We sell small flying toys to beginners through toy shops and online. The range needs an entry model: a pocket quadcopter with guarded propellers, sold with two battery packs and without a camera.

1. Volume is 200,000 a year. Aim for a factory cost of 9 US dollars with both packs, not counting handset and charger.
2. It belongs in the 75 mm class, measured diagonally between rotor axes, and must fit a box space of 110 x 110 x 55 mm.
3. Mass is 33 g as sold: 26 g ready to fly and 7 g for the spare pack.
4. Ratings are 3.7 V, 7.4 W in hover, and 0.07 hours of hover per pack. At 3.7 V it must still lift 1.2 times its weight.
5. It is flown indoors by people who hit things. The propellers must not touch a flat wall, and it must survive a 1.5 m fall onto a wooden floor.
6. It holds its height by itself.
7. A child changes the pack without tools, with no more than 12 N of effort to free it. A 20 N pull alone must not bring it out.
8. Packs charge outside the aircraft on our present USB lead. The lead controls the charge and ends in two 0.6 mm pins, 3.4 mm long, at 2.0 mm pitch.
9. It obeys our present 2.4 GHz handset at 15 m in a room.
10. A shorted pack or a held rotor must not overheat it (EN IEC 62115).
11. Our repair bench changes a motor without soldering.
12. It is black and red, and resembles our camera models with their eye and lights, though it has neither.

We are a toy maker with a toolroom, presses, moulding, printing and final assembly. Suppliers nearby offer circuit boards, die casting, turned and stamped parts, plating, foam, rubber, wire forming, motors and cells.

---

The mass limit and the 75 mm class settle most of this aircraft, so I start there. A 75 mm diagonal puts the rotor axes on a 53 mm square. At 26 g each rotor carries 6.5 g in hover.

**How much lift fits in a 53 mm square**

Two guard rings touch when each is 53 mm across. A propeller of about 46 mm would then fit and would need some 15 % less ideal power than a 39 mm one, since that power falls with diameter. But the circuit board, the wiring and the body all have to pass between the rings. I take 39 mm propellers in rings 46.4 mm across at the lip, which leaves 6.6 mm between neighbours. The outside is then 53 + 46.4 = 99.4 mm square.

A deep duct with a tight tip gap would add thrust. Making each ring 10 mm deeper costs 136 x 10 x 0.8 mm of plastic, about 1 g, so 4 g for the set. It would also need a tip gap that a flexible frame can't keep. The rings are therefore bumpers only, 4.9 mm high with a 0.8 mm wall, and the blade tips run about 2 mm inside them.

Brushless motors would last longer, but each needs six power transistors, 24 in all. A brushed motor that turns one way needs one. The cost aim decides for brushed coreless motors, size 615, with the propeller straight on the shaft. Gears would suit a bigger, slower propeller, and there is no room for one.

Without screws, the bought parts come to 12.5 g: motors 7.2 g, cell 4.3 g, connectors and switch 1.0 g. That leaves 13.5 g for mouldings, boards, leads and screws. With walls that our presses fill reliably I estimate 18 g, so I size the drive for 30.5 g and report the excess at the end.

Each rotor then lifts 7.6 g. I estimate 11.7 g at 25,000 rpm, and lift goes with speed squared, so hover is at 25,000 x √(7.63/11.7) = 20,200 rpm. The torque there is about 0.36 mNm against the motor's rated 0.4. At 0.785 mNm an ampere that is nearly 0.5 A with the idle current. Four motors take 2 A, or 7.4 W at 3.7 V. The transistors chop this current, which heats a winding more than the steady current behind its rating, so the heat in hover has still to be worked out and measured. Full throttle on a fresh pack asks 0.57 mNm, above the rating, so it is for short bursts. Inside the motor, the end face of the lower bush takes the 0.075 N of thrust.

Like hands sit on the diagonals. A torque difference between the diagonals turns the aircraft without tilting it.

**One frame for rings, motors and pack**

Separate rings and arms would need joints just where a crash loads them. A fall from 1.5 m brings 0.0305 x 9.81 x 1.5 = 0.45 J. I mould the rings, spokes, motor cups and battery bay as one piece in impact-grade polypropylene, which bends and comes back. At 200,000 a year one cavity is enough, and most of the shape opens vertically.

Each motor is pressed into a cup, whose foot is also the landing foot. The cup's bore has draft, so a plain press fit would grip only at the bottom. Four straight crush ribs stand 5.8 mm apart across the 6 mm can and grip along its length. Two thin spokes and one wider strut tie the cup to its ring. The strut points to the middle and carries the motor's leads in a channel on top. There two ribs 0.95 mm apart pinch the pair of 0.55 mm leads, so that they can't rise into the blades.

The board is a cross that fills the space between the rings. It stands on three screwed posts and a plain rest. The leads rise through open notches in its edge and end in keyed plugs, so a motor comes out without solder. A barometer under foam holds the height.

The canopy is ABS, because its red and plated trim is cemented on and polypropylene cements badly. It also completes the inner upper edge of the rings. Four hooks snap under lips in the frame. The eye is a plated dummy in a red surround, and clear red polycarbonate bars pass for lights.

**A pack that a child can pull**

The rating asks 2 A x 0.07 h = 140 mAh, so I take a 150 mAh lithium polymer pouch, 17 x 25 x 5.5 mm. A bare pouch on a plug is lightest. It would save most of the 4.7 g that shell, protection board and socket add, and with that most of the excess mass. But a child would pull it out by its wires, and nothing would guard the soft pouch in a fall. I accept the mass and put the pouch in a closed cartridge that slides in from the tail.

The pouch lies crosswise with its middle 0.2 mm behind the centre of the rotors, so the heaviest bought part doesn't trim the aircraft. The case is a deep ABS sleeve with a vented end. Soft foam 0.8 mm thick on each broad face gives way as the pouch swells. Two screws hold the cap, so the cell is reached only with a tool.

A sprung tongue in the cap carries a square barb. Its corners stand 0.6 mm deep behind two catches of the frame, each over 1.8 mm of width. A 20 N pull gives 20 / (2 x 1.8 x 0.6) = 9 MPa there, which both plastics bear. But the pull acts below the middle of the tongue and so tends to lift the barb. How much of the 0.6 mm then still holds must be worked out, and the barb made deeper if it is too little. A thumb presses the tongue between the catches; I estimate 6 N.

The cartridge's socket has the 2.0 mm pitch of the charging lead and meets a header under the flight board. The header sits in a ribbed well of the frame, so plugging forces bypass its solder joints.

The cell is rated for 4.5 A, and full throttle takes 3.1 A. A protection board that opened at 5.5 A would leave the cell to the firmware above its rating, so this one opens at 4 A, within 10 %, and its maker tests each board for that. The flight controller reads its own shunt and keeps the motors within 3.4 A, below the 3.6 A at which the board could first trip in flight. It stops them when the shunt shows a held rotor for 0.2 s. One held rotor takes 2.2 A and three at full throttle 2.3 A. Together that would be 4.5 A, but the 0.27 Ohm of cell, leads and transistors they share lowers the voltage, and even a fresh pack gives only about 3.9 A. The protection board may let up to 4.4 A pass, so it isn't sure to see a held rotor. When the other three turn slower, it sees still less.

**Putting it together**

The motors go into the frame first. The board, with header, switch and sockets soldered on, comes down from above and is screwed; then the leads are plugged in. The trimmed canopy snaps on. The propellers are then pressed on, with the motors' end caps supported through windows in the cups. In each cartridge the cell is soldered to its board in the open, the pack is pushed into the case, the socket drops into its cradle, and the cap is screwed on.

**What holds and what doesn't**

- Cost: not costed. Brushed motors, one transistor each, a one-piece frame and snap joints serve it, but the sum against 9 dollars has to be done before release.
- Size: met, 75 mm diagonal and 99.4 x 99.4 x 48.4 mm in a space of 110 x 110 x 55 mm.
- Mass: missed. I estimate 30.5 g in flight and 9 g for the spare, against 26 g and 7 g. The moulded walls and the closed cartridge cause it. The cartridge's shell must lose 1 g by a smaller cap and thinner walls, which then have to pass the fall. Will the buyer take the 29.5 g and 8 g that remain?
- Hover power: just missed by calculation. The motors take 7.4 W and the electronics 0.2 W, together 7.6 W. With that gram gone it is 7.4 x 29.5 / 30.5 + 0.2 = 7.4 W. That leaves almost nothing over and rests on an estimated torque, so the hover current is to be measured.
- Hover time: to be tested. 150 mAh at 2.06 A gives 0.073 h only if the whole charge is used. The 0.07 h asked for takes 144 mAh, or 96 % of it. If the cell gives less at this current, it must be a larger one, which adds mass.
- Lift at 3.7 V: to be tested. At 23,200 rpm I expect 1.32 times the weight, with the 0.02 Ohm of the main transistor counted in. The cartridge's cap lies partly under the rear rotors, and blades at least 0.7 mm thick over most of their length cost some thrust. The motor cut-offs asked for below take some voltage too, so the test must include them.
- Wall contact: met with the rings unbent, as the lips stand 3.7 mm outside the blade tips. A hard hit that bends a ring is to be tested.
- Fall: to be tested.
- Height hold: to be tested with the firmware.
- Pack change without tools: to be tested with children, whose thumb has to press in the 9 mm between the catches. The 12 N effort and the 20 N pull are to be tested too.
- Charging lead: missed. Its pins fit, as the socket takes them up to 4 mm long. Two bare pins could also go in the wrong way round, so polarity and keying are to be tested with the lead. The lead stays as it is, and to the protection board a reversed charger looks like a running motor, so the cartridge must admit the lead's plug one way round only. Whether that plug's shape allows it is still to be checked.
- Handset at 15 m: to be tested.
- Short circuit and held rotor: missed. One held rotor takes 2.2 A, less than full throttle, so only firmware is sure to stop it. Its winding meanwhile turns 2.2 x 2.2 x 1.7 = 8 W into heat, against the 0.5 W it is rated for. Each motor also needs a cut-off that works without firmware, tested to stop a held rotor before the winding overheats; it costs some lift. A part that carries the 0.77 A of full throttle and opens soon enough at 2.2 A has still to be found. The shorted pack is to be tested. The model that follows has neither these cut-offs, nor a cartridge keyed to the charging lead, nor the lighter shell, and all three hold up its release.
- Motor change without solder: met, as each motor's leads end in a plug and lift out of open channels and notches.
- Looks: met in colours, eye and lights, apart from details such as the blue and white motor leads. Those must be ordered in black and red, unless the buyer agrees to them. The likeness to the camera models has still to be judged beside one.

The slide switch turns off a main transistor in the battery line, which feeds the motors and the logic. If it cut only the logic supply, a motor whose own transistor fails closed would still run. Pulling the cartridge is the one hard isolation, and the user's leaflet has to say so.

design.py (build123d, millimetres) builds the pieces and their assembly, and ends with product, the parts list, where each made piece names the folder of its shop programs. Its other words: bodies: what moves as one, the first standing still; joins: how the copies of a body hold; joints: a tree, each at 0 in the pose drawn; after: joints that move first; holds_by: the pair that keeps a setting, or hand, or load; stops: copies that meet at the end of a range; cables: drawn only; order: each copy with the way it comes from, and how far; show: about six seconds of the product at work; comes_out: pulls right out; beside: lies by the product; limbs: a latch, tab or flap that bends as part of its piece; yearly: how many are made in a year; spec: the ratings, loads, sizes and flows of such a product; drives: what moves each axis; balances: it walks, flies, swims or balances. Part 1 of 2:

FILE: design.py
"""Mini guarded quadcopter: 75 mm motor diagonal, four 615 coreless motors, slide-in battery cartridge. The nose points to -X."""

import math
from functools import cache

from build123d import *


DRAFT = 1.0
SLOPE = math.tan(math.radians(DRAFT))
ABOVE = (Align.CENTER, Align.CENTER, Align.MIN)

# Rotors: corner (x, y), hand (1 is anticlockwise from above), angle of a blade
PITCH = 53
ARM = PITCH / 2
ROTORS = {"front left": ((-ARM, -ARM), -1, 63), "front right": ((-ARM, ARM), 1, 37), "rear right": ((ARM, ARM), -1, 64), "rear left": ((ARM, -ARM), 1, 85)}

# Motor, size 615
CAN_D, CAN_L, CAN_TOP = 6, 15, 23
SHAFT_D, SHAFT_OUT = 0.8, 4.5
MOTOR_SEAT = CAN_TOP - CAN_L

# Propeller
HUB_D, HUB_FOOT_D, HUB_KNEE, HUB_H, HUB_GAP = 5.5, 4.6, 1, 9.4, 0.5
HUB_BORE, HUB_BORE_DEPTH = 0.77, SHAFT_OUT - HUB_GAP  # press seat for the 0.8 mm shaft of a 615 motor; its shoulder keeps the hub off the can
HUB_CORE_D, HUB_CORE_DEPTH = 0.4, 6.2
BLADES = 3
# radius, then leading edge (ahead, height), trailing edge (ahead, height) and greatest thickness, which keeps the 0.7 mm that PP needs to fill, except at the very tip
BLADE_ROWS = [(1.8, 1.5, 5.8, -1.4, 2.3, 0.9), (4, 2.8, 5.8, -1.6, 2.0, 0.85), (7, 3.8, 5.5, -1.6, 1.9, 0.8), (10, 4.1, 5.0, -1.6, 2.1, 0.78), (13, 3.8, 4.3, -1.7, 2.3, 0.76),
              (16, 3.1, 3.8, -1.7, 2.5, 0.75), (18.5, 2.2, 3.5, -1.5, 2.7, 0.7), (19.5, 1.3, 3.3, -0.9, 2.9, 0.55)]
BLADE_CAMBER, TRAILING_EDGE = 0.05, 0.2
AEROFOIL = [(0.03, 0.55), (0.12, 0.9), (0.3, 1), (0.65, 0.93)]  # share of the chord from the nose, share of the thickness

# Guard rings
RING_FOOT, RING_TOP, RING_WALL = 23.6, 28.5, 0.8
RING_R, LIP_R = 21.3, 22.4
RING_WAIST = (21.55, 26.5)

# Motor cups and spokes
CUP_D, CUP_TOP, CUP_WAIST = 8.7, 22.6, 18
CUP_GRIP, GRIP_W = 5.8, 0.27  # crush ribs for the 6 mm can of a 615 motor
FOOT_D = 3.4
WINDOW_TOP, WINDOW_W = 12.5, 3.2
SPOKE_T, SPOKE_ANGLE, SPOKE_BLEND = 1.2, 120, 1
SPOKE_TOP = [(3.8, 18.7), (12, 23), (21.7, 25)]
SPOKE_UNDER = [(3.8, 10.5), (11, 19.7), (21.7, 23.2)]
STRUT_T = 3.1
STRUT_TOP = [(3.8, 18.5), (12, 22.4), (21.9, 23.9)]
STRUT_UNDER = [(3.8, 15.2), (11, 18.9), (21.9, 20.8)]
DUCT_W, DUCT_R, DUCT_WALL = 1.4, 4.2, 0.75
CHANNEL_FLOOR = [(6.2, 18.8), (12, 21.3), (23.4, 22.3)]
PINCH_AT, PINCH_GAP, PINCH_R = 16, 0.95, 0.45

# Middle of the frame
FRAME_WALL = 0.8
WALL_FOOT, SEAM = 21.3, 26.2
BLOCK_IN, BLOCK_OUT, BLOCK_FOOT, BLOCK_EDGE = 27.7, 31, 23, 27.5
BLOCK_SLOT, BLOCK_SLOT_Z = (3.8, 1), 25.3
NUB_D, NUB_Z = 2, 24.5
BELLY_NOSE, BELLY_NOSE_R, BELLY_FOOT = -21.6, 4.5, 12
POST_AT, POST_D, PILOT_D = 23.5, 3, 1.1
POSTS = [(0, POST_AT), (-POST_AT, 0), (0, -POST_AT)]
REST_AT, REST_D = (24, 0), 2  # bears the board under the switch

# Battery cartridge; its origin is the middle of the vented face, and the socket is on +Z
SHELL, CASE_WALL, FACE_T, FACE_R = 0.95, 1.05, 1.2, 1.3
CASE_W, CASE_H, CASE_L, CASE_R = 31.8, 9.5, 21.5, 3
CASE_SLOPE = math.tan(math.radians(0.7))
RIB_Y, RIB_W, RIB_H, RIB_BEARS = 10.4, 1.8, 0.4, 13
VENT, VENT_PITCH, VENT_COUNT = (1.8, 0.85), (2.9, 1.75), (10, 4)
CAP_W, CAP_H, CAP_L, CAP_AT = 43, 15, 12, 18.5
EAR_Y, LUG_D, LUG_T, CLEAR_D = 18, 3.6, 1.2, 1.6
LATCH_W, LATCH_SLIT, LATCH_ROOT, LATCH_NOSE, LATCH_BARB, LATCH_TURN = 13, 1, 7, 2.2, 0.55, 7
BARB_RAMP, BARB_LAND = 1.3, 0.3
BARB_AT = CAP_AT - LATCH_NOSE + BARB_RAMP + BARB_LAND  # its square holding face
SOCKET_W, SOCKET_H, POLE_PITCH, POLE_D, POLE_Z = 5, 2.9, 2, 0.6, 6  # crimp housing of the 2.0 mm battery connector
SOCKET_L, FLANGE_W, FLANGE_T, FUNNEL_D, PACK_LEAD_D = 7, 6.2, 1, 1.6, 0.8
SOCKET_SEAT = CAP_H / 2 - SOCKET_H
CRADLE_WALL, CRADLE_TOP, CRADLE_PLAY, CHANNEL_W, CHANNEL_TOP = CASE_WALL, 6.9, 0.05, 3, 6
CELL = (17, 25, 5.5)
TAPE, CELL_PAD, PAD_R = (14, 20, 0.8), (14, 5, 4), 1
CELL_AT, CELL_PLAY, CELL_RIB_T = FACE_T + CELL[0] / 2, 0.3, 0.95
GUARD_BOARD = (2 * EAR_Y + 3.6, 8)
CELL_LEAD, SOCKET_LEAD = (11, 1.5), (1.3, 0)
SPARE_AT, SPARE_TURN = (-74, -3.7), 92

# Battery bay
BAY_X, BAY_Z, BAY_PLAY = -9.5, 13.5, 0.15
BAY_HALF, BAY_ROOF, BAY_STOP = CASE_W / 2 + BAY_PLAY, BAY_Z + CASE_H / 2 + BAY_PLAY, BAY_X + CAP_AT
BELLY_TAIL = BAY_X - 0.2
FLOOR_FROM, FLOOR_HALF, FLOOR_FOOT = -3.5, 11.5, 7.25
STRAP_FROM, STRAP_TO, BILGE, SIDE_FOOT = 2.5, 7, 2, 12.5
KEEPER_IN, KEEPER_T, LEAD_IN = 11.9, 1, (1, 0.4)
BARB_ROOM = 0.25  # between barb and catch, with the cap on its stop
CATCH_AT, CATCH_L, CATCH_RAMP = BAY_X + BARB_AT + BARB_ROOM, 2.5, (1.6, 0.65)
CATCH_TOP, CATCH_T = BAY_Z - CAP_H / 2 + 0.05, 1.2
CATCH_IN, CHEEK_IN, CHEEK_T = 4.5, LATCH_W / 2 + 0.3, 1.4
WELL_TOP, WELL_PLAY, SHROUD_TO, PIN_SLOT, CRUSH = 22.3, 0.1, BAY_X + 4.5, 3.2, 0.08
SLIDE_OUT = 25

# Flight board
BOARD_Z, BOARD_T, BOARD_ARC, BOARD_REACH = 25, 0.8, 22.9, 25.8
BOARD_TOP = BOARD_Z + BOARD_T
HEADER_L, HEADER_FOOT, PIN_REACH, PIN_HOLE = 3, 1.6, 3.4, 1
HEADER_X = BELLY_TAIL - FRAME_WALL - HEADER_L / 2
NOTCH_AT, NOTCH_W, LEAD_D = 12.3, 2, 0.55
# Motor connectors: Molex PicoBlade, 1.25 mm pitch, socket 53047-0210 and plug 51021-0200
PLUG_AT, PLUG_PITCH, PLUG_HOLE = 9.3, 1.25, 0.5
PLUG_BODY, PLUG_OFFSET, PLUG_L, PLUG_TOP = (3.2, 4.25, 4.2), 0.45, 3.95, 5.7
PLUG_NOSE, PLUG_KEY = (2.3, 3.2), (0.5, 0.6)
BARO_AT, FOAM = (-16, 0), (5, 5, 3)
AERIAL_AT = (2.2, 16.6)
SWITCH_X, SWITCH_BODY, SWITCH_PITCH, SWITCH_TRAVEL = 19, (8.5, 3.5, 3.5), 2, 2
KNOB, KNOB_H, KNOB_PLAY, SLIDER_L = 2, 8, 0.55, 3.8

# Canopy
SKIN = 0.92
LEG_END = BLOCK_IN - 0.15
# height, then the reach to the nose, front diagonal, side, rear diagonal and tail, and the flare toward the side legs
DOME_ROWS = [(27.9, 14.7, 14.5, 14.2, 14.5, 18.8, 11.8), (30, 14.6, 14.2, 14.0, 14.4, 18.6, 8.7), (32.4, 14.5, 13.9, 13.8, 14.3, 18.0, 5.7),
             (35, 14.4, 13.6, 13.4, 14.1, 16.9, 3.2), (38, 14.2, 13.1, 12.8, 13.5, 15.2, 1.2), (41, 13.6, 12.2, 11.6, 12.0, 13.0, 0.3),
             (44, 12.0, 10.3, 9.6, 9.7, 10.1, 0), (46.3, 9.0, 7.7, 7.0, 6.9, 7.0, 0), (47.8, 5.2, 4.6, 4.1, 4.0, 4.0, 0), (48.4, 1.5, 1.4, 1.3, 1.3, 1.3, 0)]
FLARE_W = 5.5
BAND_W, BAND_TOP = 6.4, 41.8
BAND_ARC = [(12.6, 42.4), (15.4, 37.2), (20.3, 32.7)]
BAND_SLOPE = 31
DIMPLE_AT, DIMPLE_TILT, DIMPLE_D, BUTTON_D = (14.6, 38.3), 56, 3.8, 2.2
HOOD_FACE, HOOD_TOP = -16.8, 45.5
HOOD_ROWS = [(HOOD_FACE, 9.4, HOOD_TOP), (-12.8, 13.6, HOOD_TOP), (-11.6, 11, 44.2)]  # x, width, top
HOOD_ROOM = [(HOOD_FACE + SKIN, 8.1, 44.3), (-13, 11.2, 44.3), (-11, 8, 42.6)]
HOOD_SEAM_X, TAIL_BEAD_X, SEAM_W, SEAM_DEPTH = -13.5, 22.6, 0.35, 0.2
NOSE_TOP, TAIL_TOP, NOSE_R, TAIL_R = 31, 32, 1.3, 1.8
DOME_VENTS = [[(-2.2, 6.2), (2.2, 4.9), (1.0, 6.9)], [(-1.6, 7.8), (2.4, 7.6), (0.9, 9.2)]]
DOME_LENS_X, DOME_LENS = (-7.5, 7.6), (10.4, 2.2)
LEG_LENS_Y, LEG_LENS = 23.3, (3.1, 3.2)
LENS_T, LENS_PROUD = 1.05, 0.2
CEMENT, PLAY = 0.04, 0.1  # the film on a cemented face; the room on each side of a plug
HOOK_W, HOOK_BARB, HOOK_RAKE, HOOK_NOSE = 4.4, 0.5, 0.2, 1.45
EYE_Z, SURROUND, SURROUND_T, EYE_FACE, EYE_D = 38.2, (7.8, 14), 1.8, (6, 11.4), 4
EYE_WINDOW, EYE_PEG_D = (5, 10), 3


def corners():
    """The four motor axes, each with its X toward the middle of the aircraft."""
    return [Location((x, y, 0), math.degrees(math.atan2(-y, -x))) for (x, y), _, _ in ROTORS.values()]


def shifted(points, dr=0.0, dz=0.0):
    return [(r + dr, z + dz) for r, z in points]


def tapered(rows):
    """A drafted block through rectangles (z, x0, x1, y0, y1)."""
    with BuildPart() as block:
        for z, x0, x1, y0, y1 in rows:
            with BuildSketch(Plane(((x0 + x1) / 2, (y0 + y1) / 2, z))):
                Rectangle(x1 - x0, y1 - y0)
        loft(ruled=True)
    return block.part


def square(half, z0, z1, lean=0.0):
    """A square block about the middle, its half width growing upward by lean."""
    return tapered([(z, -h, h, -h, h) for z, h in ((z0, half), (z1, half + lean))])


@cache
def airway(wall=0.0, keel=False):
    """The room inside one ring, down past the belly, which it rounds off if there is a keel; with wall, the back of the walls round it."""
    knee = (RING_R + 0.35 + wall, BELLY_FOOT + 2.6)
    foot = (RING_R + 2.6 + wall, BELLY_FOOT + wall) if keel else (knee[0] + 0.1, BELLY_FOOT)
    lip = (RING_R + wall - 0.05, RING_TOP + 1) if wall else (LIP_R, RING_TOP)
    with BuildPart() as room:
        with BuildSketch(Plane.XZ):
            with BuildLine():
                if keel:
                    ThreePointArc(foot, (RING_R + 1 + wall, BELLY_FOOT + 0.8 + 0.6 * wall), knee)
                else:
                    Line(foot, knee)
                if wall:
                    Line(knee, lip)
                else:
                    Line(knee, (RING_R, RING_FOOT))
                    ThreePointArc((RING_R, RING_FOOT), RING_WAIST, lip)
                Polyline(lip, (lip[0], RING_TOP + 2), (0, RING_TOP + 2), (0, BELLY_FOOT - 1), (foot[0], BELLY_FOOT - 1), foot)
            make_face()
        revolve(axis=Axis.Z)
    return room.part


def star(block, wall=0.0):
    """What the four airways leave of a block."""
    with BuildPart() as rest:
        add(block)
        for corner in corners():
            with Locations(corner * Rot(0, 0, 180)):
                add(airway(wall, corner.position.X < 0), mode=Mode.SUBTRACT)
    return rest.part


def spoke(top, under, thickness, blend=0):
    """An arched spoke along X, thinner toward its underside; with blend, it runs into the cup and the ring by that radius."""
    thin, end = thickness / 2 - (top[2][1] - under[0][1]) * SLOPE * 0.7, top[2][0]
    with BuildPart() as plan:
        add(tapered([(under[0][1] - 0.5, 0, 25, -thin, thin), (top[2][1] + 0.5, 0, 25, -thickness / 2, thickness / 2)]))
        if blend:
            with BuildSketch(Plane((RING_R - blend, 0, under[2][1] - 1))):
                Rectangle(end - RING_R + blend, 2 * (thin + blend) - 0.1, align=(Align.MIN, Align.CENTER))
                with GridLocations(0, 2 * (thin + blend), 1, 2):
                    Circle(blend, mode=Mode.SUBTRACT)
            extrude(amount=3)
    with BuildPart() as arch:
        with BuildSketch(Plane.XZ) as side:
            with BuildLine():
                ThreePointArc(*top)
                ThreePointArc(*under)
                Line(top[0], under[0])
                Line(top[2], under[2])
            make_face()
            if blend:
                wall = CUP_D / 2 - 0.2
                with Locations((wall, CUP_WAIST)):
                    Rectangle(wall - top[0][0], CUP_TOP - CUP_WAIST - 1, align=(Align.MAX, Align.MIN))
                fillet(side.vertices().sort_by_distance((wall, top[0][1], 0))[0], blend)
        extrude(amount=thickness + blend, both=True)
        add(plan.part, mode=Mode.INTERSECT)
    return arch.part


@cache
def cup_bore():
    """The motor's seat with its lead-in and ledge, and the hollow under it. The bore has draft; straight ribs in it grip the can."""
    low = CAN_D / 2 + 0.01
    high = low + (CUP_TOP - MOTOR_SEAT) * SLOPE * 0.85
    with BuildPart() as rib:  # crush rib
        add(tapered([(MOTOR_SEAT, CUP_GRIP / 2, 4, -GRIP_W, GRIP_W), (CUP_TOP, CUP_GRIP / 2, 4, -GRIP_W / 2.5, GRIP_W / 2.5)]))
        split(bisect_by=Plane((CUP_GRIP / 2, 0, CUP_TOP - 1.4), z_dir=(-2, 0, 1)), keep=Keep.BOTTOM)
    with BuildPart() as bore:
        with BuildSketch(Plane.XZ):
            Polygon((0, 2.6), (1, 2.6), (2.3, 4.8), (2.4, MOTOR_SEAT), (low, MOTOR_SEAT), (high, CUP_TOP - 0.3), (high + 0.2, CUP_TOP), (high + 0.2, CUP_TOP + 1), (0, CUP_TOP + 1), align=None)
        revolve(axis=Axis.Z)
        with PolarLocations(0, 4, start_angle=45):
            add(rib.part, mode=Mode.SUBTRACT)
    return bore.part


@cache
def lead_way():
    """The way of the motor leads: up beside the can, along the strut, and through the wall."""
    with BuildPart() as way:
        with BuildSketch(Plane.XZ):
            with BuildLine():
                floor = ThreePointArc(*CHANNEL_FLOOR)
                bend = (DUCT_R, 16)
                TangentArc(CHANNEL_FLOOR[0], bend, tangent=-(floor % 0))
                end = CHANNEL_FLOOR[2][0]
                Polyline(bend, (DUCT_R - 0.15, 5.8), (1.5, 5.8), (1.5, RING_TOP), (end, RING_TOP), CHANNEL_FLOOR[2])
            make_face()
        extrude(amount=DUCT_W, both=True)
        add(tapered([(5, 0, 25, -DUCT_W / 2 + 0.1, DUCT_W / 2 - 0.1), (RING_TOP + 1, 0, 25, -DUCT_W / 2 - 0.15, DUCT_W / 2 + 0.15)]), mode=Mode.INTERSECT)
        # Two ribs pinch the leads and keep them down, out of the blades
        with Locations(*((PINCH_AT, side * (PINCH_GAP / 2 + PINCH_R), CUP_WAIST) for side in (1, -1))):
            Cylinder(PINCH_R, RING_TOP - CUP_WAIST, align=ABOVE, mode=Mode.SUBTRACT)
    return way.part


def cup_window():
    """A window on +X that runs down through the foot; it widens downward for draft."""
    with BuildPart() as window:
        for z, inner, draft in ((-1, FOOT_D / 2 + 0.12, 0.2), (WINDOW_TOP, FOOT_D / 2 + 0.4, 0)):
            with BuildSketch(Plane.XY.offset(z)):
                Polygon(*((x, way * (x * WINDOW_W / CUP_D + draft)) for x, way in ((inner, 1), (inner, -1), (CAN_D, -1), (CAN_D, 1))), align=None)
        loft()
    return window.part


@cache
def motor_cup():
    """One cup with its foot, windows, two spokes and the inboard strut, which lies along X."""
    r, foot = CUP_D / 2, FOOT_D / 2
    with BuildPart() as cup:
        with BuildSketch(Plane.XZ):
            with BuildLine():
                ThreePointArc((0.7, 0), (1.35, 0.35), (foot, 1.3))
                ThreePointArc((foot, 1.3), (3.1, 3.4), (r - 0.3, 6))
                Polyline((r - 0.3, 6), (r, CUP_WAIST), (r - 0.15, CUP_TOP - 0.3), (r - 0.4, CUP_TOP), (0, CUP_TOP), (0, 0), (0.7, 0))
            make_face()
        revolve(axis=Axis.Z)
        with PolarLocations(0, 3, start_angle=90, angular_range=270):
            add(cup_window(), mode=Mode.SUBTRACT)
        half, reach = DUCT_W / 2 + DUCT_WALL, DUCT_R + DUCT_WALL
        add(tapered([(2.7, 0.5, 2.2, -half + 0.3, half - 0.3), (5.4, 0.5, reach - 0.2, -half + 0.15, half - 0.15), (CUP_WAIST - 0.5, 0.5, reach, -half, half)]))
        add(spoke(STRUT_TOP, STRUT_UNDER, STRUT_T))
        for way in (1, -1):
            add(spoke(SPOKE_TOP, SPOKE_UNDER, SPOKE_T, SPOKE_BLEND), rotation=(0, 0, way * SPOKE_ANGLE))
        add(cup_bore(), mode=Mode.SUBTRACT)
    return cup.part


def ahead_of_bay(past=0.0):
    """What lies ahead of the cartridge's vented face, or so far past it. Its back leans forward at the foot, for draft."""
    return tapered([(z, -ARM, BELLY_TAIL + past - lean, -BAY_HALF, BAY_HALF) for z, lean in ((BELLY_FOOT - 1, 0.12), (BAY_ROOF, 0), (SEAM, 0))])


@cache
def belly(wall=0.0):
    """The keel under the nose, before the airways are cut from it; with wall, its inside."""
    apex = BELLY_NOSE + BELLY_NOSE_R - (BELLY_NOSE_R - wall) * math.sqrt(2)
    with BuildPart() as keel:
        with BuildSketch(Plane.XY.offset(BELLY_FOOT + wall)) as plan:
            Polygon((apex, 0), (apex + 30, -30), (apex + 30, 30), align=None)
            fillet(plan.vertices().sort_by(Axis.X)[0], BELLY_NOSE_R - wall)
        extrude(amount=WALL_FOOT + 0.5 - BELLY_FOOT + wall, taper=-2)
        fillet([e for e in keel.edges().group_by(Axis.Z)[0] if e.center().X < apex + 29], 2.6 - wall)
        add(ahead_of_bay(wall / 2), mode=Mode.INTERSECT)
    return keel.part


def bay_floor(x):
    """Floor, roof and walls of the bay follow the draft of the case, so that its nose has no more play than its mouth."""
    return BAY_Z - CASE_H / 2 - RIB_H - (x - BAY_X - RIB_BEARS) * CASE_SLOPE - 0.03


def bay_roof(x):
    return BAY_ROOF - (BAY_X + CASE_L - x) * CASE_SLOPE


def bay_half(x):
    return BAY_HALF - (BAY_X + CASE_L - x) * CASE_SLOPE


def prism(points, y0, y1):
    """An outline (x, z), drawn out along Y."""
    with BuildPart() as bar:
        with BuildSketch(Plane.XZ.offset(-y0)):
            Polygon(*points, align=None)
        extrude(amount=y1 - y0, dir=(0, 1, 0))
    return bar.part


def strap_span():
    """The stretch in which the bay's walls reach down to its floor. No keeper lies over it, so the bay needs no slide."""
    return prism([(STRAP_FROM + 0.15, FLOOR_FOOT - 1), (STRAP_TO - 0.3, FLOOR_FOOT - 1), (STRAP_TO, BAY_ROOF), (STRAP_TO + 0.6, SEAM), (STRAP_FROM, SEAM), (STRAP_FROM, SIDE_FOOT)], -ARM, ARM)


def bay_side():
    """One side of the battery bay: strap, wall, the deck for the board's post, and two keepers over the case's edge."""
    deck, outside, (run, rise) = WALL_FOOT + FRAME_WALL, BAY_HALF + FRAME_WALL, LEAD_IN
    floor, front = bay_floor(BAY_STOP), BAY_X - 2
    turn = floor + BILGE
    with BuildPart() as side:
        for x, flare in ((STRAP_FROM, 0), (STRAP_TO - run - 0.3, 0), (STRAP_TO + 0.3, rise)):
            half = bay_half(x) + flare
            with BuildSketch(Plane.YZ.offset(x)):
                Polygon((FLOOR_HALF - 1, FLOOR_FOOT), (BAY_HALF - BILGE + 0.3, FLOOR_FOOT), (outside, turn - 0.6), (outside + 0.12, deck), (half + 0.1, deck),
                        (half - 0.03, turn), (half - BILGE, floor), (FLOOR_HALF - 1, floor), align=None)
        loft(ruled=True)
        add(strap_span(), mode=Mode.INTERSECT)
        for x in (front, STRAP_FROM):
            with BuildSketch(Plane.YZ.offset(x)):
                Polygon((bay_half(x) + 0.01, SIDE_FOOT), (outside - 0.08, SIDE_FOOT), (outside + 0.05, deck), (bay_half(x), deck), (bay_half(x) - 0.05, BAY_ROOF), align=None)
        loft(ruled=True)
        with Locations((0, BAY_HALF + 0.3, WALL_FOOT)):
            Box(2 * BAY_STOP, POST_AT + 1.5 - BAY_HALF, FRAME_WALL, align=(Align.CENTER, Align.MIN, Align.MIN))
        for start, end, long in ((front, STRAP_FROM - 0.2, 1.6), (STRAP_TO, BAY_STOP, 1)):
            knee, top = end - run * long, BAY_ROOF + KEEPER_T
            add(prism([(start, bay_roof(start)), (knee, bay_roof(knee)), (end, bay_roof(knee) + rise * long), (end, top + 0.3), (start, top - 0.2)], KEEPER_IN, BAY_HALF + 0.3))
    return side.part


def bay_floor_plate():
    """The floor that the case's ribs run on. Its end stops the cap, and two rigid catches under it take the corners of the latch's barb; a thumb reaches the barb between them."""
    (run, rise), low, end = LEAD_IN, CATCH_TOP - CATCH_T, CATCH_AT + CATCH_L
    ramp = [(end, low), (end, CATCH_TOP - CATCH_RAMP[1]), (end - CATCH_RAMP[0], CATCH_TOP)]
    with BuildPart() as floor:
        add(prism([(FLOOR_FROM, FLOOR_FOOT), (BAY_STOP, FLOOR_FOOT), (BAY_STOP, bay_floor(BAY_STOP) - rise), (BAY_STOP - run, bay_floor(BAY_STOP - run)), (FLOOR_FROM, bay_floor(FLOOR_FROM))], -FLOOR_HALF, FLOOR_HALF))
        with Locations((BAY_STOP - LATCH_NOSE - 0.4, 0, FLOOR_FOOT)):
            Box(2 * LATCH_NOSE, 2 * CHEEK_IN, 4, align=(Align.MIN, Align.CENTER, Align.CENTER), mode=Mode.SUBTRACT)
        cheek = prism([(STRAP_FROM + 1, FLOOR_FOOT), (STRAP_TO, low), *ramp, (BAY_STOP, CATCH_TOP), (BAY_STOP, FLOOR_FOOT)], CHEEK_IN, CHEEK_IN + CHEEK_T)
        catch = prism([(CATCH_AT, low), *ramp, (CATCH_AT, CATCH_TOP)], CATCH_IN, CHEEK_IN)
        add([cheek, catch, cheek.mirror(Plane.XZ), catch.mirror(Plane.XZ)])
    return floor.part


def header_well():
    """The battery header drops into this well as the board comes down, and crush ribs press it against the lips, so that the frame takes push and pull.
    A keel rib backs the well; its side walls run on past the pins and lead the socket onto them."""
    foot, pole, (run, rise) = BELLY_FOOT + FRAME_WALL, BAY_Z + POLE_Z, LEAD_IN
    back, lips, half = HEADER_X - HEADER_L / 2 - WELL_PLAY, HEADER_X + HEADER_L / 2, SOCKET_W / 2 + WELL_PLAY

    def pocket(z, more=0.0):
        grow = (z - pole + HEADER_FOOT) * SLOPE * 0.6 + more
        return z, back - grow, lips + grow, -half - grow, half + grow

    with BuildPart() as room:
        add(tapered([pocket(foot), pocket(WELL_TOP - run), pocket(WELL_TOP, rise - 0.1)]))
        rib_r = 0.4
        ribs = [(back + WELL_PLAY + CRUSH - rib_r, way * SOCKET_W / 4) for way in (1, -1)] + [(HEADER_X, way * (SOCKET_W / 2 - CRUSH + rib_r)) for way in (1, -1)]
        with Locations(*((x, y, foot) for x, y in ribs)):
            Cylinder(rib_r, WELL_TOP - run - 0.6 - foot, align=ABOVE, mode=Mode.SUBTRACT)
        with Locations(*((x, y, WELL_TOP - run - 0.6) for x, y in ribs)):
            Cone(rib_r, 0.05, 0.6, align=ABOVE, mode=Mode.SUBTRACT)
    with BuildPart() as well:
        add(tapered([(z, back - t, BAY_X, -half - t, half + t) for z, t in ((foot - 0.3, FRAME_WALL + 0.15), (WELL_TOP, FRAME_WALL + 0.05))]))
        add(ahead_of_bay(), mode=Mode.INTERSECT)
        add(tapered([(z, BELLY_NOSE, back, -t / 2, t / 2) for z, t in ((foot - 0.3, FRAME_WALL + 0.1), (WALL_FOOT, FRAME_WALL - 0.08))]) & belly(FRAME_WALL / 2))
        for way in (1, -1):
            for z, inner, outer in ((BAY_ROOF, SOCKET_W / 2 + BAY_PLAY, half + FRAME_WALL + 0.15), (WELL_TOP, SOCKET_W / 2 + BAY_PLAY + 0.05, half + FRAME_WALL + 0.1)):
                with BuildSketch(Plane.XY.offset(z)):
                    Polygon(*[(x, way * y) for x, y in ((lips + 0.4, inner), (SHROUD_TO - run, inner), (SHROUD_TO, inner + rise), (SHROUD_TO, outer), (lips + 0.4, outer))][::way], align=None)
            loft()
        add(room.part, mode=Mode.SUBTRACT)
        add(tapered([(z, HEADER_X, BAY_X, -w / 2, w / 2) for z, w in ((pole - POLE_D, PIN_SLOT), (WELL_TOP, PIN_SLOT + 0.3))]), mode=Mode.SUBTRACT)
    return well.part


@cache
def frame_room():
    """The open middle of the frame, between the walls of the four rings."""
    return star(square(BLOCK_IN - 0.05, BAY_ROOF - 0.5, RING_TOP + 0.5, 0.1), FRAME_WALL)


@cache
def make_frame():
    with BuildPart() as disc:
        with BuildSketch(Plane.XZ):
            with BuildLine():
                outside = shifted([(RING_R, RING_FOOT), RING_WAIST, (LIP_R, RING_TOP)], RING_WALL)
                ThreePointArc(*outside)
                Polyline(outside[2], (0, RING_TOP), (0, RING_FOOT), outside[0])
            make_face()
        revolve(axis=Axis.Z)

    with BuildPart() as shoulders:
        with Locations(*(c * Pos(0, 0, BLOCK_EDGE) * Rot(0, 0, 180) for c in corners())):
            Cylinder(LIP_R + RING_WALL + 0.05, RING_TOP - BLOCK_EDGE, align=ABOVE)
        add(square(BLOCK_OUT, BLOCK_EDGE, RING_TOP), mode=Mode.INTERSECT)

    with BuildPart() as middle:
        # Rings, and the four blocks that join them
        add(tapered([(z, -h, h, -h, h) for z, h in ((BLOCK_FOOT, BLOCK_OUT - 0.1), (BLOCK_EDGE, BLOCK_OUT), (RING_TOP - 0.1, BLOCK_IN - 0.2))]))
        add(shoulders.part)
        add(square(BLOCK_OUT - 1.9, WALL_FOOT, BLOCK_FOOT, 0.6))
        with Locations(*(c * Rot(0, 0, 180) for c in corners())):
            add(disc.part)
        with Locations((0, 0, SEAM)):
            Box(2 * BLOCK_IN, 2 * BLOCK_IN, 5, align=ABOVE, mode=Mode.SUBTRACT)
        # The rings' walls reach down to the keepers
        add(tapered([(z, BAY_X - 2, BAY_STOP, -half, half) for z, half in ((BAY_ROOF + 0.5, BAY_HALF + 0.5), (WALL_FOOT, BAY_HALF + 0.6))]))
        add(frame_room(), mode=Mode.SUBTRACT)
        # Blocks are cored from below; the canopy's hooks catch under their inner lips
        add(star(square(BLOCK_OUT + 1, WALL_FOOT - 1, BLOCK_FOOT) - square(BLOCK_IN - 1, WALL_FOOT - 1, BLOCK_FOOT), FRAME_WALL), mode=Mode.SUBTRACT)
        with PolarLocations((BLOCK_IN + BLOCK_OUT) / 2, 4):
            add(tapered([(BLOCK_FOOT - 0.1, -0.75, 0.75, -3.4, 3.4), (RING_TOP - 1.8, -0.65, 0.65, -3.2, 3.2)]), mode=Mode.SUBTRACT)
        with Locations((0, BLOCK_OUT, BLOCK_SLOT_Z), (0, -BLOCK_OUT, BLOCK_SLOT_Z)):
            Box(BLOCK_SLOT[0], 2.6, BLOCK_SLOT[1], mode=Mode.SUBTRACT)
        with BuildSketch(Plane.YZ.offset(0.3 - BLOCK_OUT)):
            with Locations((0, NUB_Z)):
                Circle(NUB_D / 2)
        extrude(amount=-1.2)
        fillet(middle.edges(Select.LAST).sort_by(Axis.X)[0], 0.7)
        # Battery bay
        side = bay_side()
        add([side, side.mirror(Plane.XZ)])
        add(bay_floor_plate())
        # Decks and posts for the flight board
        for x0, x1 in ((-POST_AT - 1.8, BELLY_NOSE + 5.5), (POST_AT - 1.8, POST_AT + 1.8)):
            with Locations(((x0 + x1) / 2, 0, WALL_FOOT)):
                Box(x1 - x0, 16, FRAME_WALL, align=ABOVE)
        add(belly())
        add(star(belly(FRAME_WALL), FRAME_WALL) & ahead_of_bay(), mode=Mode.SUBTRACT)
        add(header_well())
        with Locations(*((x, y, WALL_FOOT) for x, y in POSTS)):
            Cone(POST_D / 2 + 0.1, POST_D / 2, BOARD_Z - WALL_FOOT, align=ABOVE)
            Cylinder(PILOT_D / 2, BOARD_Z - WALL_FOOT, align=ABOVE, mode=Mode.SUBTRACT)
        with Locations((*REST_AT, WALL_FOOT)):
            Cone(REST_D / 2 + 0.1, REST_D / 2, BOARD_Z - WALL_FOOT, align=ABOVE)

    with BuildPart() as frame:
        add(star(middle.part))
        with Locations(*corners()):
            add(motor_cup())
            add(lead_way(), mode=Mode.SUBTRACT)
    return frame.part


def dome_section(z, nose, front, side, rear, tail, flare, flare_w):
    """A level section of the dome: a smooth curve through its five reaches, drawn out toward the side legs."""
    reaches, points = (tail, rear, side, front, nose), []
    weights = (0.5, 1, 1, 1, 0.5)
    waves = [weights[n] / 2 * sum(w * r * math.cos(n * k * math.pi / 4) for k, (w, r) in enumerate(zip(weights, reaches))) for n in range(5)]
    for k in range(48):
        a = k * math.pi / 24
        a += 0.15 * math.sin(2 * a)
        r = sum(wave * math.cos(n * a) for n, wave in enumerate(waves))
        x, y = r * math.cos(a), r * math.sin(a)
        points.append(Vector(x, y + math.copysign(flare, y) * math.exp(-abs(x / flare_w) ** 2.6), z))
    return Wire([Edge.make_spline(points, periodic=True, parameters=list(range(49)))])


@cache
def dome(wall=0.0):
    """The dome as a solid; with wall, the room inside it."""
    rows = [(*row[:6], row[3] + row[6]) for row in DOME_ROWS]
    sections = []
    for k, row in enumerate(rows):
        below, above = rows[max(k - 1, 0)], rows[min(k + 1, len(rows) - 1)]
        leans = [(a - b) / (above[0] - below[0]) for a, b in zip(below[1:], above[1:])]
        drop = wall * leans[2] / math.hypot(1, leans[2]) if k else wall * 2
        inner = [r - wall * math.hypot(1, s) + drop * s for r, s in zip(row[1:], leans)]
        if wall and not k:
            inner[5] = row[6] - wall * 2
        sections.append(dome_section(row[0] - drop, *inner[:5], inner[5] - inner[2], FLARE_W - 0.8 * wall))
    return Solid.make_loft(sections)


def arch(plane, width, top, foot=RING_TOP - 0.4):
    """A round-headed outline whose sides lean in."""
    r, lean = width / 2, math.radians(2)
    shoulder = (r * math.cos(lean), top - r + r * math.sin(lean))
    heel = shoulder[0] + (shoulder[1] - foot) * math.tan(lean)
    with BuildSketch(plane) as outline:
        with BuildLine():
            ThreePointArc(shoulder, (0, top), (-shoulder[0], shoulder[1]))
            Polyline(shoulder, (heel, foot), (-heel, foot), (-shoulder[0], shoulder[1]))
        make_face()
    return outline.sketch


def band_height(y):
    """The top of a side leg, where it runs straight."""
    return BAND_ARC[2][1] - (y - BAND_ARC[2][0]) * math.tan(math.radians(BAND_SLOPE))


@cache
def band(wall=0.0):
    """The raised band of the side leg on +Y; with wall, the room under it."""
    knee, foot = LEG_END - SKIN, RING_TOP - 0.4 - 2 * wall
    drop = wall / math.cos(math.radians(BAND_SLOPE))
    curve = [(y - wall * math.sin(math.radians(a)), z - wall * math.cos(math.radians(a))) for (y, z), a in zip(BAND_ARC, (70, 52, BAND_SLOPE))]
    tip = [(knee, band_height(knee) - drop), (knee, foot)] if wall else [(knee, band_height(knee)), (LEG_END - 0.15, RING_TOP + 0.1), (LEG_END - 0.1, foot)]
    with BuildPart() as leg:
        with BuildSketch(Plane.YZ):
            with BuildLine():
                ThreePointArc(*curve)
                Polyline(curve[2], *tip, (8, foot), (8, curve[0][1]), curve[0])
            make_face()
        extrude(amount=BAND_W, both=True)
        extrude(arch(Plane.XZ, BAND_W - 0.4 - 2 * wall, BAND_TOP - wall, foot - 1), amount=-30, mode=Mode.INTERSECT)
    return leg.part


def hump(rows, radius):
    """A front or rear leg through two trapezoids (z, x at the tip, half width there, x at the dome, half width there), rounded on top and at the tip."""
    with BuildPart() as leg:
        for z, tip, tip_half, root, root_half in rows:
            with BuildSketch(Plane.XY.offset(z)):
                Polygon(*[(tip, -tip_half), (tip, tip_half), (root, root_half), (root, -root_half)][::1 if tip > 0 else -1], align=None)
        loft(ruled=True)
        fillet([e for e in leg.edges() if e.center().Z > rows[0][0] + 0.1 and abs(e.center().X - root) > 0.1], radius)
    return leg.part


def nose(wall=0.0):
    return hump([(RING_TOP - 0.4 - 2 * abs(wall), -26.9 + wall * 0.4, 3.5 - wall * 0.6, -12, 5.9 - wall), (NOSE_TOP - wall, -25.6 + wall * 0.7, 2.7 - wall * 0.8, -12, 5.3 - wall)], NOSE_R - wall)


def tail(wall=0.0):
    return hump([(RING_TOP - 0.4 - 2 * abs(wall), LEG_END - 0.1 - wall, 3.8 - wall, 12, 5.3 - wall), (TAIL_TOP - wall, LEG_END - 0.4 - wall, 3.5 - wall, 12, 5 - wall)], TAIL_R - wall)


@cache
def canopy_body(wall=0.0):
    """Skirt, dome, hood and the four legs as one solid; with wall, the room inside them."""
    foot = RING_TOP - 0.4 - 2 * wall
    with BuildPart() as skirt:
        add(square(LEG_END + wall, SEAM - wall, RING_TOP - wall, -0.05))
        with Locations(*(c * Rot(0, 0, 180) for c in corners())):
            add(skirt_back() if wall else airway(), mode=Mode.SUBTRACT)
    with BuildPart() as hood:
        loft([arch(Plane((x, 0, foot), (0, 1, 0), (1, 0, -SLOPE * (x < -15))), w, top - foot, 0) for x, w, top in (HOOD_ROOM if wall else HOOD_ROWS)], ruled=True)
    with BuildPart() as body:
        add(skirt.part)
        add([nose(wall), tail(wall)])
        add(hood.part)
        add([band(wall), band(wall).mirror(Plane.XZ)])
        add(dome(wall))
    return body.part


@cache
def skirt_back():
    """The back of the canopy's skirt round one ring."""
    with BuildPart() as back:
        with Locations((0, 0, SEAM - 2)):
            Cone(RING_WAIST[0] + SKIN - 0.4, LIP_R + SKIN + 0.1, RING_TOP - SEAM + 2, align=ABOVE)
    return back.part


def dome_lens_bars(play=0.0):
    with BuildPart() as bars:
        with BuildSketch(Plane.XY.offset(41)):
            with Locations(*((x, 0) for x in DOME_LENS_X)):
                SlotOverall(DOME_LENS[0] - 2 * play, DOME_LENS[1] - 2 * play, rotation=90)
        extrude(amount=8)
    return bars.part


def leg_lens_plug(play=0.0):
    with BuildPart() as plug:
        with BuildSketch(Plane((0, LEG_LENS_Y, RING_TOP - 1.3))):
            RectangleRounded(LEG_LENS[0] - 2 * play, LEG_LENS[1] - 2 * play, 0.6)
        extrude(amount=6)
    return plug.part


def eye_plane():
    """The hood's face at the middle of the eye; its Z looks ahead."""
    return Plane((HOOD_FACE + (EYE_Z - RING_TOP + 0.4) * SLOPE, 0, EYE_Z), (0, -1, 0), (-1, 0, SLOPE))


def eye_window(ahead):
    """The window in the hood's face, drawn on ahead of it."""
    with BuildPart() as window:
        with BuildSketch(Plane.YZ.offset(HOOD_FACE + 1.8)):
            with Locations((0, EYE_Z)):
                SlotOverall(EYE_WINDOW[1], EYE_WINDOW[0], rotation=90)
        extrude(amount=-1.8 - ahead)
    return window.part


@cache
def canopy_openings():
    """Vents, lens windows and the switch's slot, all open along Z."""
    with BuildPart() as vents:
        with BuildSketch(Plane.XY.offset(42)) as marks:
            for points in DOME_VENTS:
                Polygon(*points, align=None)
            fillet(marks.vertices(), 0.25)
            mirror(about=Plane.XZ)
        extrude(amount=7)
        with BuildSketch(Plane((SWITCH_X, 0, TAIL_TOP - 2))):
            RectangleRounded(KNOB + SWITCH_TRAVEL + 2 * KNOB_PLAY, KNOB + 2 * KNOB_PLAY, 0.4)
        extrude(amount=8)
    return [*vents.solids(), *dome_lens_bars().solids(), leg_lens_plug(), leg_lens_plug().mirror(Plane.XZ)]


def hook_width():
    """The drafted slab in which a hook lies; it flares at the hook's root."""
    root = RING_TOP - SKIN
    return tapered([(z, 0, ARM + 5, -HOOK_W / 2 - more, HOOK_W / 2 + more) for z, more in ((BLOCK_FOOT - 2, -0.15), (root - 1, 0), (root - 0.4, 0.12), (root + 0.05, 0.45), (RING_TOP, 0.5))])


def hook():
    """The snap hook at the end of a leg, on +X. Its raked catch takes up the tolerances of both mouldings"""
    back, catch = LEG_END - SKIN, BLOCK_FOOT - 0.05
    with BuildPart() as arm:
        with BuildSketch(Plane.XZ):
            Polygon((back + 0.35, catch - HOOK_NOSE), (LEG_END - 0.1, catch - HOOK_NOSE), (LEG_END + HOOK_BARB, catch - HOOK_RAKE - 0.15), (LEG_END + HOOK_BARB, catch - HOOK_RAKE), (LEG_END + 0.02, catch),
                    (LEG_END - 0.08, RING_TOP - 0.5), (back - 0.06, RING_TOP - 0.5), align=None)
        extrude(amount=HOOK_W, both=True)
        add(hook_width(), mode=Mode.INTERSECT)
    return arm.part


@cache
def canopy_outside():
    """The canopy before it is hollowed, with the seam round the hood, the bead over the tail, and a dimple and button on each side leg."""
    (x0, w0, _), (x1, w1, _) = HOOD_ROWS[:2]
    width, seam_plane = w0 + (w1 - w0) * (HOOD_SEAM_X - x0) / (x1 - x0), Plane.YZ.offset(HOOD_SEAM_X)
    with BuildPart() as seam:
        extrude(arch(seam_plane, width + 1, HOOD_TOP + 0.5, RING_TOP + 0.05), amount=SEAM_W, dir=(1, 0, 0))
        extrude(arch(seam_plane, width - SEAM_DEPTH, HOOD_TOP - SEAM_DEPTH), amount=SEAM_W, dir=(1, 0, 0), mode=Mode.SUBTRACT)
    with BuildPart() as bead:
        add(tail(-SEAM_DEPTH * 0.6))
        add(tapered([(z, TAIL_BEAD_X - w / 2, TAIL_BEAD_X + w / 2, -ARM, ARM) for z, w in ((RING_TOP - 0.2, SEAM_W + 0.15), (TAIL_TOP + 1, SEAM_W))]), mode=Mode.INTERSECT)
    with BuildPart() as solid:
        add([canopy_body(), bead.part])
        add(seam.part, mode=Mode.SUBTRACT)
        for way in (1, -1):
            with Locations(Location((0, way * DIMPLE_AT[0], DIMPLE_AT[1]), (-way * DIMPLE_TILT, 0, 0))):
                with Locations((0, 0, -0.4)):
                    Cone(BUTTON_D / 2 + 0.15, DIMPLE_D / 2 + 1.1, 1.1, align=ABOVE, mode=Mode.SUBTRACT)
                with Locations((0, 0, -0.5)):
                    Cone(BUTTON_D / 2 + 0.05, BUTTON_D / 2 - 0.6, 0.45, align=ABOVE)
    return solid.part


@cache
def make_canopy():
    with BuildPart() as canopy:
        add(canopy_outside())
        add(canopy_body(SKIN), mode=Mode.SUBTRACT)
        add(canopy_openings(), mode=Mode.SUBTRACT)
        add(eye_window(1), mode=Mode.SUBTRACT)
        with PolarLocations(0, 4):
            add(hook())
    return canopy.part


@cache
def make_dome_lens():
    """Two light bars on a strap that is cemented under the roof."""
    with BuildPart() as bars:
        add(dome_lens_bars(PLAY))
        add(dome().moved(Pos(0, 0, LENS_PROUD)), mode=Mode.INTERSECT)
    with BuildPart() as strap:
        with BuildSketch(Plane.XY.offset(41)):
            Rectangle(DOME_LENS_X[1] - DOME_LENS_X[0], 4)
        extrude(amount=8)
        add(dome(SKIN).moved(Pos(0, 0, -CEMENT)), mode=Mode.INTERSECT)
    with BuildPart() as lens:
        add([bars.part, strap.part])
        add(dome(SKIN).moved(Pos(0, 0, -LENS_T - 0.2)), mode=Mode.SUBTRACT)
    return lens.part


def leg_plane(depth=0.0):
    """The top of the side leg at its lens, or a plane that far under it."""
    a = math.radians(BAND_SLOPE)
    return Plane((0, LEG_LENS_Y, band_height(LEG_LENS_Y) - depth / math.cos(a)), (1, 0, 0), (0, math.sin(a), math.cos(a)))


@cache
def make_leg_lens():
    with BuildPart() as flange:
        with BuildSketch(Plane((0, LEG_LENS_Y - 0.4, RING_TOP - 2))):
            RectangleRounded(LEG_LENS[0] + 0.8, LEG_LENS[1] + 1.6, 0.6)
        extrude(amount=6)
        split(bisect_by=leg_plane(SKIN + CEMENT), keep=Keep.BOTTOM)
    with BuildPart() as lens:
        add([leg_lens_plug(PLAY), flange.part])
        split(bisect_by=leg_plane(-LENS_PROUD), keep=Keep.BOTTOM)
        split(bisect_by=leg_plane(SKIN + LENS_T), keep=Keep.TOP)
    return lens.part


@cache
def make_eye_surround():
    with BuildPart() as surround:
        with BuildSketch():
            SlotOverall(SURROUND[1], SURROUND[0], rotation=90)
        extrude(amount=SURROUND_T, taper=4)
        with BuildSketch():  # spigot
            SlotOverall(EYE_WINDOW[1] - 2 * PLAY, EYE_WINDOW[0] - 2 * PLAY, rotation=90)
        extrude(amount=-1.2)
        with BuildSketch(Plane.XY.offset(SURROUND_T)):
            SlotOverall(EYE_FACE[1] + 2 * PLAY, EYE_FACE[0] + 2 * PLAY, rotation=90)
        extrude(amount=-0.5, mode=Mode.SUBTRACT)
        with BuildSketch():
            SlotOverall(EYE_WINDOW[1] - 2, EYE_PEG_D, rotation=90)
        extrude(amount=SURROUND_T, both=True, mode=Mode.SUBTRACT)
    return surround.part


@cache
def make_eye_face():
    """The dummy eye: a plate with a lens ring and a domed pupil."""
    r = EYE_D / 2
    with BuildPart() as eye:
        with BuildSketch():
            SlotOverall(EYE_FACE[1], EYE_FACE[0], rotation=90)
        extrude(amount=1)
        fillet(eye.edges().group_by(Axis.Z)[-1], 0.3)
        with BuildSketch(Plane.XZ):
            with BuildLine():
                Polyline((0.2, 1.4), (0, 1.4), (0, 0.8), (r + 0.1, 0.8), (r - 0.15, 1.3), (r - 0.55, 1.3), (r - 0.8, 1.06))
                TangentArc((0.2, 1.4), (r - 0.8, 1.06), tangent=(1, 0))
            make_face()
        revolve(axis=Axis.Z)
        with BuildSketch():  # peg
            Circle(EYE_PEG_D / 2 - PLAY)
        extrude(amount=-1.5)
    return eye.part


def blade_point(row, hand, along, height=0.0):
    """The point at a share of the chord from the nose, and at a height over the cambered mean line."""
    r, lead_y, lead_z, trail_y, trail_z, _ = row
    lead, trail = Vector(r, hand * lead_y, lead_z), Vector(r, hand * trail_y, trail_z)
    chord = trail - lead
    camber = 4 * along * (1 - along) * BLADE_CAMBER * chord.length
    return lead + chord * along + Vector(0, 0, (camber + height) * chord.length / abs(chord.Y))


def blade_section(row, hand):
    """An aerofoil with a round nose and a thin trailing edge."""
    stations = [(along, share * row[5]) for along, share in AEROFOIL] + [(1, TRAILING_EDGE)]
    top, under = ([blade_point(row, hand, along, way * thick / 2) for along, thick in stations] for way in (1, -1))
    steps = [math.sqrt(along) for along, _ in stations]
    skin = Edge.make_spline([*top[::-1], blade_point(row, hand, 0), *under], parameters=[1 - s for s in steps[::-1]] + [1] + [1 + s for s in steps])
    return Wire([skin, Edge.make_line(under[-1], top[-1])])


@cache
def blade(hand):
    return Solid.make_loft([blade_section(row, hand) for row in BLADE_ROWS])


@cache
def propeller(hand):
    r = HUB_D / 2
    with BuildPart() as prop:
        with BuildSketch(Plane.XZ):
            with BuildLine():
                Polyline((0, HUB_H), (0, HUB_CORE_DEPTH), (HUB_CORE_D / 2, HUB_CORE_DEPTH), (HUB_CORE_D / 2, HUB_BORE_DEPTH), (HUB_BORE / 2, HUB_BORE_DEPTH), (HUB_BORE / 2, 0.3),
                         (HUB_BORE / 2 + 0.25, 0), (HUB_FOOT_D / 2, 0), (r, HUB_KNEE), (r - 0.1, HUB_H - r))
                TangentArc((0, HUB_H), (r - 0.1, HUB_H - r), tangent=(1, 0))
            make_face()
        revolve(axis=Axis.Z)
        with PolarLocations(0, BLADES):
            add(blade(hand))
    return prop.part


def make_propeller_cw():
    return propeller(-1)


def make_propeller_ccw():
    return propeller(1)


@cache
def make_motor_stator():
    """615 motor: can, sleeve with two bushes, tube magnet, and the end cap with its brushes. The can's top is at z = 0."""
    r, bush = CAN_D / 2, SHAFT_D / 2 + 0.02
    with BuildPart() as stator:
        with BuildSketch(Plane.XZ):
            Polygon((bush, 0), (bush, -1.5), (0.6, -1.5), (0.6, -9.2), (bush, -9.2), (bush, -10.7), (0.9, -10.7), (0.9, -10.4), (2.05, -10.4), (2.05, -1.2), (0.9, -1.2), (0.9, -0.5),
                    (r - 0.3, -0.5), (r - 0.3, -12.2), (2.1, -12.2), (2.1, -13.6), (bush, -13.6), (bush, -14.2), (0, -14.2), (0, -CAN_L), (r - 0.2, -CAN_L), (r, 0.2 - CAN_L), (r, -0.3), (r - 0.3, 0), align=None)
        revolve(axis=Axis.Z)
        with Locations((0, 0.72, -12.8), (0, -0.72, -12.8)):
            Box(4.4, 0.2, 0.6)
    return stator.part

@cache
def make_motor_rotor():
    """615 motor: shaft, commutator, hub and the self-supporting winding."""
    r = SHAFT_D / 2
    with BuildPart() as rotor:
        with BuildSketch(Plane.XZ):
            Polygon((0, -14.15), (r, -14.15), (r, -13.4), (0.6, -13.4), (0.6, -11.7), (2.55, -11.7), (2.55, -1), (2.2, -1), (2.2, -11), (0.9, -11), (0.9, -10.8), (r, -10.8),
                    (r, SHAFT_OUT - 0.1), (r - 0.1, SHAFT_OUT), (0, SHAFT_OUT), align=None)
        revolve(axis=Axis.Z)
    return rotor.part


def header_pins():
    return [(HEADER_X, y) for y in (POLE_PITCH / 2, -POLE_PITCH / 2)]


def switch_pins():
    return [(SWITCH_X + k * SWITCH_PITCH, 0) for k in (1, 0, -1)]


def plug_places():
    """The motors' sockets on the flight board, each with its X toward its motor."""
    return [Rot(0, 0, math.degrees(math.atan2(y, x))) * Pos(PLUG_AT, 0, 0) for (x, y), _, _ in ROTORS.values()]


def plug_pins(place=Location()):
    """Plus, then minus."""
    return [tuple((place * Pos(0, way * PLUG_PITCH / 2)).position)[:2] for way in (1, -1)]


@cache
def flight_board_outline():
    """A cross between the rings, with a notch toward each motor for its leads."""
    with BuildSketch() as outline:
        Rectangle(2 * BOARD_REACH, 2 * BOARD_REACH)
        with GridLocations(PITCH, PITCH, 2, 2):
            Circle(BOARD_ARC, mode=Mode.SUBTRACT)
        with PolarLocations(NOTCH_AT, 4, start_angle=45):
            Rectangle(2 * NOTCH_W, NOTCH_W, align=(Align.MIN, Align.CENTER), mode=Mode.SUBTRACT)
        fillet(outline.vertices(), 0.8)
    return outline.sketch


@cache
def make_flight_board():
    with BuildPart() as board:
        with BuildSketch():
            add(flight_board_outline())
            with Locations(*POSTS):
                Circle(CLEAR_D / 2, mode=Mode.SUBTRACT)
            with Locations(*header_pins(), *switch_pins()):
                Circle(PIN_HOLE / 2, mode=Mode.SUBTRACT)
            with Locations(*(pin for place in plug_places() for pin in plug_pins(place))):
                Circle(PLUG_HOLE / 2, mode=Mode.SUBTRACT)
        extrude(amount=BOARD_T)
    return board.part


@cache
def make_battery_header():
    """Raised right-angle header, two poles at 2.0 mm pitch; its seat on the board is at z = 0."""
    drop = BOARD_Z - BAY_Z - POLE_Z
    with BuildPart() as header:
        with Locations((0, 0, -drop - HEADER_FOOT)):
            Box(HEADER_L, SOCKET_W, drop + HEADER_FOOT, align=ABOVE)
        chamfer(header.edges().group_by(Axis.Z)[0], 0.3)
        with Locations((0, POLE_PITCH / 2), (0, -POLE_PITCH / 2)):
            Cylinder(PIN_HOLE / 2 - 0.1, BOARD_T + 0.7, align=ABOVE)
            with Locations(Location((0, 0, -drop), (0, 90, 0))):
                Cylinder(POLE_D / 2, BAY_X + PIN_REACH - HEADER_X, align=ABOVE)
        chamfer(header.edges().group_by(Axis.X)[-1], 0.15)
    return header.part


def plug_nose():
    """The part of a motor plug that enters its socket; two ribs on one side key it."""
    with BuildPart() as nose_piece:
        with BuildSketch(Plane((PLUG_OFFSET, 0, PLUG_TOP - PLUG_L))):
            Rectangle(*PLUG_NOSE)
            with Locations(*((PLUG_BODY[0] / 2, way * (PLUG_NOSE[1] - PLUG_KEY[1]) / 2) for way in (1, -1))):
                Rectangle(*PLUG_KEY, align=(Align.MAX, Align.CENTER))
        extrude(amount=PLUG_L)
        with Locations(*plug_pins()):
            Cylinder(PLUG_HOLE / 2 - 0.05, PLUG_BODY[2] - 0.4, align=ABOVE, mode=Mode.SUBTRACT)
    return nose_piece.part


@cache
def make_motor_socket():
    """Upright shrouded socket; its origin lies on the board, between its two pins."""
    with BuildPart() as socket:
        with Locations((PLUG_OFFSET, 0, 0)):
            Box(*PLUG_BODY, align=ABOVE)
        add(plug_nose(), mode=Mode.SUBTRACT)
        with Locations(*plug_pins()):
            Cylinder(PLUG_HOLE / 2 - 0.05, BOARD_T + 1, align=(Align.CENTER, Align.CENTER, Align.MAX))
    return socket.part


@cache
def make_motor_plug():
    """Crimp housing on a motor's leads, with a flange to grip; it has the origin of its socket."""
    with BuildPart() as plug:
        add(plug_nose())
        with Locations((PLUG_OFFSET, 0, PLUG_TOP - 0.8)):
            Box(*PLUG_BODY[:2], 0.8, align=ABOVE)
    return plug.part


@cache
def make_switch_body():
    """Miniature slide switch: three pins at 2.0 mm pitch."""
    with BuildPart() as body:
        Box(*SWITCH_BODY, align=ABOVE)
        with Locations((0, 0, 1.6)):
            Box(SLIDER_L + SWITCH_TRAVEL, KNOB + 0.7, 1.5, align=ABOVE, mode=Mode.SUBTRACT)
            Box(KNOB + SWITCH_TRAVEL, KNOB + 0.1, 3, align=ABOVE, mode=Mode.SUBTRACT)
        with Locations(*((x - SWITCH_X, 0, -BOARD_T - 1) for x, _ in switch_pins())):
            Cylinder(PIN_HOLE / 2 - 0.15, BOARD_T + 1, align=ABOVE)
    return body.part


@cache
def make_switch_knob():
    with BuildPart() as knob:
        with Locations((0, 0, 1.65)):
            Box(SLIDER_L, KNOB + 0.6, 1.4, align=ABOVE)
            Box(KNOB, KNOB, SWITCH_BODY[2] + KNOB_H - 1.65, align=ABOVE)
        chamfer(knob.edges().group_by(Axis.Z)[-1], 0.3)
    return knob.part


def pad(size):
    with BuildPart() as foam:
        with BuildSketch():
            RectangleRounded(size[0], size[1], PAD_R)
        extrude(amount=size[2])
    return foam.part


def make_barometer_foam():
    """Open-cell foam, glued at its rim so that the sensor's port breathes."""
    return pad(FOAM)


def make_cell_tape():
    """Soft foam, sticky only toward the cell, one on each broad face. The pouch slides in on their dry sides, and they give as it swells by a tenth."""
    return pad(TAPE)


def make_cell_pad():
    """Double-sided foam between the cell and its protection board: it covers the solder joints and holds the cell against the vented face."""
    return pad(CELL_PAD)


@cache
def case_body(wall=0.0):
    """The cartridge's sleeve as a solid; with wall, the room in it."""
    with BuildPart() as sleeve:
        for x in (FACE_T if wall else 0, CASE_L + wall):
            less = 2 * (wall + (CASE_L - x) * CASE_SLOPE)
            with BuildSketch(Plane.YZ.offset(x)):
                RectangleRounded(CASE_W - less, CASE_H - less, CASE_R - wall)
        loft()
    return sleeve.part


def socket_cradle():
    """On the outside of the closed roof: a slot that holds the socket's flange against push and pull, and a channel for its leads"""
    foot, front, rear = CASE_H / 2 - CASE_WALL / 2, SOCKET_L - FLANGE_T - CRADLE_PLAY, SOCKET_L + CRADLE_PLAY

    def room(x0, x1, width):
        return tapered([(z, x0 - more, x1 + more, -width / 2 - more, width / 2 + more) for z, more in ((foot, 0), (CRADLE_TOP - 0.5, 0.02), (CRADLE_TOP, 0.3))])

    with BuildPart() as cradle:
        for x0, x1, width, top in ((front - CRADLE_WALL, rear + CRADLE_WALL, FLANGE_W + 2 * CRADLE_PLAY, CRADLE_TOP), (rear, CAP_AT - 0.5, CHANNEL_W, CHANNEL_TOP)):
            with Locations(((x0 + x1) / 2, 0, foot)):
                Box(x1 - x0, width + 2 * CRADLE_WALL, top - foot, align=ABOVE)
        add([room(0, SOCKET_L, SOCKET_W + 2 * CRADLE_PLAY), room(front, rear, FLANGE_W + 2 * CRADLE_PLAY), room(SOCKET_L - FLANGE_T, CASE_L, CHANNEL_W)], mode=Mode.SUBTRACT)
    return cradle.part


@cache
def make_cartridge_case():
    with BuildPart() as case:
        add(case_body())
        fillet(case.edges().group_by(Axis.X)[0], FACE_R)
        # Guide ribs, with a lead-in
        for y in (RIB_Y, -RIB_Y):
            for x, high in ((FACE_R + 0.1, -0.2), (FACE_R + 1.1, RIB_H), (CASE_L, RIB_H)):
                grow = (x - RIB_BEARS) * CASE_SLOPE
                with BuildSketch(Plane.YZ.offset(x)):
                    with Locations((y, 0.4 - CASE_H / 2)):
                        Rectangle(RIB_W + 2 * grow, 0.4 + high + grow, align=(Align.CENTER, Align.MAX))
            loft(ruled=True)
        # Lugs for the cap's screws
        with BuildSketch(Plane.YZ.offset(CASE_L - LUG_T)):
            SlotCenterToCenter(2 * EAR_Y, LUG_D)
            with Locations((EAR_Y, 0), (-EAR_Y, 0)):
                Circle(CLEAR_D / 2, mode=Mode.SUBTRACT)
        extrude(amount=LUG_T)
        add(socket_cradle())
        add(case_body(CASE_WALL), mode=Mode.SUBTRACT)
        # Two ribs centre the cell
        edge, root = CELL[1] / 2 + CELL_PLAY, CASE_W / 2 - CASE_WALL + 0.2
        for way in (1, -1):
            for x, inner, thick in ((FACE_T - 0.1, edge, CELL_RIB_T + 0.23), (CELL_AT, edge + 0.1, CELL_RIB_T + 0.07), (CELL_AT + 4, root - 0.25, CELL_RIB_T)):
                with BuildSketch(Plane.YZ.offset(x)):
                    with Locations((way * (inner + root) / 2, 0)):
                        Rectangle(root - inner, thick)
            loft(ruled=True)
        # Vents
        with BuildSketch(Plane.YZ):
            with GridLocations(*VENT_PITCH, *VENT_COUNT):
                SlotOverall(*VENT)
        extrude(amount=FACE_T + 0.2, mode=Mode.SUBTRACT)
    return case.part


def oval(x, wall=0.0):
    """The cap's section at x."""
    less = (x - CAP_AT) * SLOPE * 1.5
    with BuildSketch(Plane.YZ.offset(x)) as section:
        Ellipse(CAP_W / 2 - less - 1.25 * wall, CAP_H / 2 - less - 1.05 * wall)
    return section.sketch
